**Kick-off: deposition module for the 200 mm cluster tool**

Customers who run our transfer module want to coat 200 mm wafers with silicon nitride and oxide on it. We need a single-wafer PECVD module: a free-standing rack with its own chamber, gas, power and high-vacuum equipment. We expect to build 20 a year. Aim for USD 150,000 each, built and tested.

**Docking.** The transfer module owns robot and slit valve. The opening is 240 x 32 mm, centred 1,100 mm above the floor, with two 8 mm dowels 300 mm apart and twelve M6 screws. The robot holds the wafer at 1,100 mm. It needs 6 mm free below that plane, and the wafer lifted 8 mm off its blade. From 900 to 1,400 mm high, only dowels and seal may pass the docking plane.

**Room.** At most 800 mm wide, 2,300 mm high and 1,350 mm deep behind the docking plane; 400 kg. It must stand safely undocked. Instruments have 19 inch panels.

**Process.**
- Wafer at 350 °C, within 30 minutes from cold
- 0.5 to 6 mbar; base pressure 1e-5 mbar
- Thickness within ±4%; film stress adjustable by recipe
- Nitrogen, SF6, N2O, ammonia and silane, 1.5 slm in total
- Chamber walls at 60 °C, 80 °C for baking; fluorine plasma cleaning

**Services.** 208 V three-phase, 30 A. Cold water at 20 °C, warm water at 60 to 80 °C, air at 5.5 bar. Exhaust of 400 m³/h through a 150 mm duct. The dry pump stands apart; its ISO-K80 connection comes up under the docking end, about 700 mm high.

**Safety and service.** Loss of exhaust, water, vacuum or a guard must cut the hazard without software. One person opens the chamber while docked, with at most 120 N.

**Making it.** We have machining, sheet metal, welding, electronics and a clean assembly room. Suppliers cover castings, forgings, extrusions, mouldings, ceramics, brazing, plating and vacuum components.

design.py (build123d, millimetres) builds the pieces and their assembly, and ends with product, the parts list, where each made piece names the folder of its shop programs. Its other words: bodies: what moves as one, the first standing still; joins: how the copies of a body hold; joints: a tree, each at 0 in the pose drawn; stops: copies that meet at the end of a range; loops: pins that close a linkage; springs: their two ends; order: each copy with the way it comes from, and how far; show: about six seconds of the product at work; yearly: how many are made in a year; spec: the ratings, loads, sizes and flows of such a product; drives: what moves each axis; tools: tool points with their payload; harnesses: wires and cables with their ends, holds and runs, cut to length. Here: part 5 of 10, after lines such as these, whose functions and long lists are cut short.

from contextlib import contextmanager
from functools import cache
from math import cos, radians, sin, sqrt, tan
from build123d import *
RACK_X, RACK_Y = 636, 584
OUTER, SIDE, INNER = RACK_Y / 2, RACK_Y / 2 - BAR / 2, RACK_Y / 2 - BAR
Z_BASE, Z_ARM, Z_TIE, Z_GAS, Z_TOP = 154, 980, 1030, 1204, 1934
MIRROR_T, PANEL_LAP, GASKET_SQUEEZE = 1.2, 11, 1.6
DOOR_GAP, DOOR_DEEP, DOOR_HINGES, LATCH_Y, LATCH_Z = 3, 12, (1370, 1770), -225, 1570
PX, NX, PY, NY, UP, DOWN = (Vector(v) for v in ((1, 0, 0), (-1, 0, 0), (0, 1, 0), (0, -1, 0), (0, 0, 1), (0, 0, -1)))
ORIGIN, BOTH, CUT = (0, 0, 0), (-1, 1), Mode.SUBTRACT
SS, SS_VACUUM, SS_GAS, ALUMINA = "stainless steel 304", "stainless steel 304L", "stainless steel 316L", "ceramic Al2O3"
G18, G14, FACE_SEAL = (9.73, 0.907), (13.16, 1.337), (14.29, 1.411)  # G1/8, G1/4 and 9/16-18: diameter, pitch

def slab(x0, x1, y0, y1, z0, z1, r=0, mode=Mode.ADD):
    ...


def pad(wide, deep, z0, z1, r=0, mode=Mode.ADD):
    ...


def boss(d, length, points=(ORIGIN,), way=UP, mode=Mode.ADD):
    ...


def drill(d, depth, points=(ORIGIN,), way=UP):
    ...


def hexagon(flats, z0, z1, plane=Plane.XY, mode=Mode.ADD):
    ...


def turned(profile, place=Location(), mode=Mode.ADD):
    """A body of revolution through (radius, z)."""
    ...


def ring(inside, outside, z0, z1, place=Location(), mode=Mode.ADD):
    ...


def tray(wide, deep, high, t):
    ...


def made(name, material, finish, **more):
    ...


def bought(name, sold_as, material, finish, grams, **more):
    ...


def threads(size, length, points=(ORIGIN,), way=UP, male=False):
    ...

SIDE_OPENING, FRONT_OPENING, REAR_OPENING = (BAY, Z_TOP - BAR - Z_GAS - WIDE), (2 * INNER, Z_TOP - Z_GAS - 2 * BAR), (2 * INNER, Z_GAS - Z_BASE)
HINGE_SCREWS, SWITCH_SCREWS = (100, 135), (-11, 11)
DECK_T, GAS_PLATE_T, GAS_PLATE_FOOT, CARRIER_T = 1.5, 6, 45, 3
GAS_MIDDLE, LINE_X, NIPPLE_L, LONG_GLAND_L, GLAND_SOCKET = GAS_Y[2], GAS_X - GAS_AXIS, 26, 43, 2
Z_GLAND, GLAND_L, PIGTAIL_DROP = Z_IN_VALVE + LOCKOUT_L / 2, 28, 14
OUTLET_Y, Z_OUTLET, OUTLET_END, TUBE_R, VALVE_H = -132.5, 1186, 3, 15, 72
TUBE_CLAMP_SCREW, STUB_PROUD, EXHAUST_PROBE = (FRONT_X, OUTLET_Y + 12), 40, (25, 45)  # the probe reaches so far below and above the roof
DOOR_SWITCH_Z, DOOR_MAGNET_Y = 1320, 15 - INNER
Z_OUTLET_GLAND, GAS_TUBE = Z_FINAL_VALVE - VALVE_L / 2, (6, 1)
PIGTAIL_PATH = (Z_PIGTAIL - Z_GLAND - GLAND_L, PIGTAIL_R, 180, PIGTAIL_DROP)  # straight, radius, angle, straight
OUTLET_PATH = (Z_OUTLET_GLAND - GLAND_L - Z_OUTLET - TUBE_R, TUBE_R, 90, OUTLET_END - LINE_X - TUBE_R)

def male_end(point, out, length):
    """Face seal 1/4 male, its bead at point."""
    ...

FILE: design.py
def male_gland(length):
    with BuildPart() as gland:
        male_end(ORIGIN, DOWN, 17)
        hexagon(15.9, 15.7, 22)
        boss(GAS_TUBE[0], length - 16, [(0, 0, 16)])
        drill(4.6, length)
    return gland.part


@bought("Male gland", "face seal gland and male nut 1/4, tube 6, 28 long", SS_GAS, "stainless", 26, threads=threads(FACE_SEAL, 8.2, [(0, 0, 4.8)], male=True))
def make_male_gland():
    return male_gland(GLAND_L)


@bought("Long male gland", "face seal gland and male nut 1/4, tube 6, 43 long", SS_GAS, "stainless", 28, threads=threads(FACE_SEAL, 8.2, [(0, 0, 4.8)], male=True))
def make_long_male_gland():
    return male_gland(LONG_GLAND_L)


def gas_tube(first, radius, angle, last):
    """Tube that rises to the origin, bends toward x and runs on."""
    with BuildPart() as tube:
        with BuildLine(Plane.XZ):
            Line((0, -first), (0, 0))
            arc = CenterArc((radius, 0), radius, 180, -angle)
            Line(arc @ 1, arc @ 1 + (arc % 1) * last)
        with BuildSketch(Plane.XY.offset(-first)):
            Circle(GAS_TUBE[0] / 2)
            Circle(GAS_TUBE[0] / 2 - GAS_TUBE[1], mode=CUT)
        sweep()
    return tube.part


@made("Gas pigtail", SS_GAS, "stainless")
def make_gas_pigtail():
    return gas_tube(*PIGTAIL_PATH)


@made("Gas stub", SS_GAS, "stainless")
def make_gas_stub():
    """The facility's line is welded to it: a hazardous gas has no face seal outside the box."""
    with BuildPart() as tube:
        ring(GAS_TUBE[0] - 2 * GAS_TUBE[1], GAS_TUBE[0], 0, Z_TOP + STUB_PROUD - Z_GLAND - GLAND_L)
    return tube.part


@made("Gas outlet tube", SS_GAS, "stainless")
def make_gas_outlet_tube():
    return gas_tube(*OUTLET_PATH)


@bought("Tube cap", "push-on dust cap for tube 6", "silicone", "yellow plastic", 0.3)
def make_tube_cap():
    with BuildPart() as cap:
        turned([(0, 0), (2.85, 0), (2.85, -12), (4, -12), (4, 1, 0.8), (0, 1)])
    return cap.part


TUBE_CLAMP_H = Z_GAS - DECK_T - Z_OUTLET


@bought("Tube clamp half", "half of a tube clamp for 6, DIN 3015 light, one screw M6", "PA6", "green plastic", 9)
def make_tube_clamp_half():
    """The tube lies along x."""
    with BuildPart() as half:
        slab(-15, 15, -9, 20, 0.3, TUBE_CLAMP_H, 2)
        drill(GAS_TUBE[0], 30, [(-15, 0, 0)], PX)
        drill(6.6, TUBE_CLAMP_H, [(0, TUBE_CLAMP_SCREW[1] - OUTLET_Y, 0)])
    return half.part


@bought("Gas cap", "face seal 1/4 cap, with gasket", SS_GAS, "stainless", 30, threads=threads(FACE_SEAL, 12))
def make_gas_cap():
    with BuildPart() as cap:
        hexagon(19.05, -7, 12)
        drill(FACE_SEAL[0], 12)
    return cap.part


DOOR_Z, DOOR_PIN, LEAF_SCREWS = (Z_GAS + Z_TOP) / 2, (-RACK_X - 8, INNER - DOOR_GAP / 2), (-14, 14)
LEAF_REACH = SIDE - DOOR_PIN[1]


@made("Gas door", SS, "chrome")
def make_gas_door():
    with BuildPart() as door:
        tray(FRONT_OPENING[0] - 2 * DOOR_GAP, FRONT_OPENING[1] - 2 * DOOR_GAP, DOOR_DEEP, MIRROR_T)
        drill(5.5, MIRROR_T, [(DOOR_PIN[1] - LEAF_REACH, z + u - DOOR_Z, 0) for z in DOOR_HINGES for u in LEAF_SCREWS])
        drill(22.3, MIRROR_T, [(LATCH_Y, LATCH_Z - DOOR_Z, 0)])
        drill(4.5, MIRROR_T, [(DOOR_MAGNET_Y, DOOR_SWITCH_Z + u - DOOR_Z, 0) for u in SWITCH_SCREWS])
    return door.part


DOOR_HINGE = "surface hinge 60 x 50 for slotted profile, zinc"
DOOR_LEAF_HOLES = [(8, -LEAF_REACH, z) for z in LEAF_SCREWS]


@bought("Frame leaf", DOOR_HINGE, "zinc", "black paint", 60)
def make_frame_leaf():
    with BuildPart() as leaf:
        slab(0, 8, 0, 30, -25, 25)
        boss(15, 50, [(0, 0, -25)])
        slab(-9, 9, -9, 8.5, -10.2, 10.2, mode=CUT)
        boss(6, 50, [(0, 0, -25)])
        drill(6.6, 8, [(0, LEAF_REACH, z) for z in LEAF_SCREWS], PX)
        drill(11.5, 3.5, [(0, LEAF_REACH, z) for z in LEAF_SCREWS], PX)
    return leaf.part


@bought("Door leaf", DOOR_HINGE, "zinc", "black paint", 50, threads=threads(5, 8, DOOR_LEAF_HOLES, NX))
def make_door_leaf():
    with BuildPart() as leaf:
        slab(0, 8, -30, -8.5, -25, 25)
        slab(0, 8, -10, 0, -10, 10)
        boss(15, 20, [(0, 0, -10)])
        drill(6.1, 20, [(0, 0, -10)])
        drill(5, 8, DOOR_LEAF_HOLES, NX)
    return leaf.part


LATCH = "quarter-turn cam latch with wing knob, hole 22, grip 18"


@bought("Latch housing", LATCH, "zinc", "chrome", 40, threads=threads((22, 1.5), 14, way=DOWN, male=True))
def make_latch_housing():
    with BuildPart() as housing:
        turned([(5.05, -16.8), (11, -16.8), (11, 0), (14, 0), (14, 4, 1), (5.05, 4)])
    return housing.part


@bought("Latch nut", LATCH, "zinc", "chrome", 8, threads=threads((22, 1.5), 5, [(0, 0, -MIRROR_T)], DOWN))
def make_latch_nut():
    with BuildPart() as nut:
        hexagon(27, -MIRROR_T - 5, -MIRROR_T)
        drill(22, 10, way=DOWN)
    return nut.part


@bought("Latch knob", LATCH, "zinc", "black paint", 35)
def make_latch_knob():
    with BuildPart() as knob:
        turned([(0, -17), (5, -17), (5, 4.1), (12, 4.1), (12, 9), (0, 9)])
        pad(44, 8, 9, 26, 3)
    return knob.part


@bought("Latch cam", LATCH, "mild steel S235", "zinc steel", 20)
def make_latch_cam():
    with BuildPart() as cam:
        slab(-9, 37, -9, 9, -22.9, -17, 6)
    return cam.part


# ======== Where each copy goes, in the order in which the module is put together

PLACES, JOINS, ORDER, BODIES = {}, [], [], {"frame": []}
STANDARDS = {"Cap": "ISO4762", "Button": "ISO7380", "Countersunk": "ISO10642", "Hexagon": "ISO4017", "Set": "ISO4026"}
benches = [ORDER]


def fit(name, *places, body="frame"):
    """Places copies of a piece and gives their names."""
    known = PLACES.setdefault(name, [])
    names = [f"{name}-{len(known) + k + 1}" for k in range(len(places))]
    known += places
    BODIES.setdefault(body, []).extend(names)
    return names


def put(copies, way=None, travel=60, **how):
    benches[-1].append({"put": copies, **({"from": list(way), "travel": travel} if way else {}), **how})
    return copies


@contextmanager
def aside(name, way=None, travel=60, **how):
    """A group that is built on the bench and then put in as one."""
    benches.append([])
    yield
    steps = benches.pop()
    benches[-1].append({"group": name, "steps": steps})
    put(["@" + name], way, travel, **how)


def join(kind, copies, others):
    JOINS.extend([a, others[k % len(others)], kind] for k, a in enumerate(copies))
    return copies
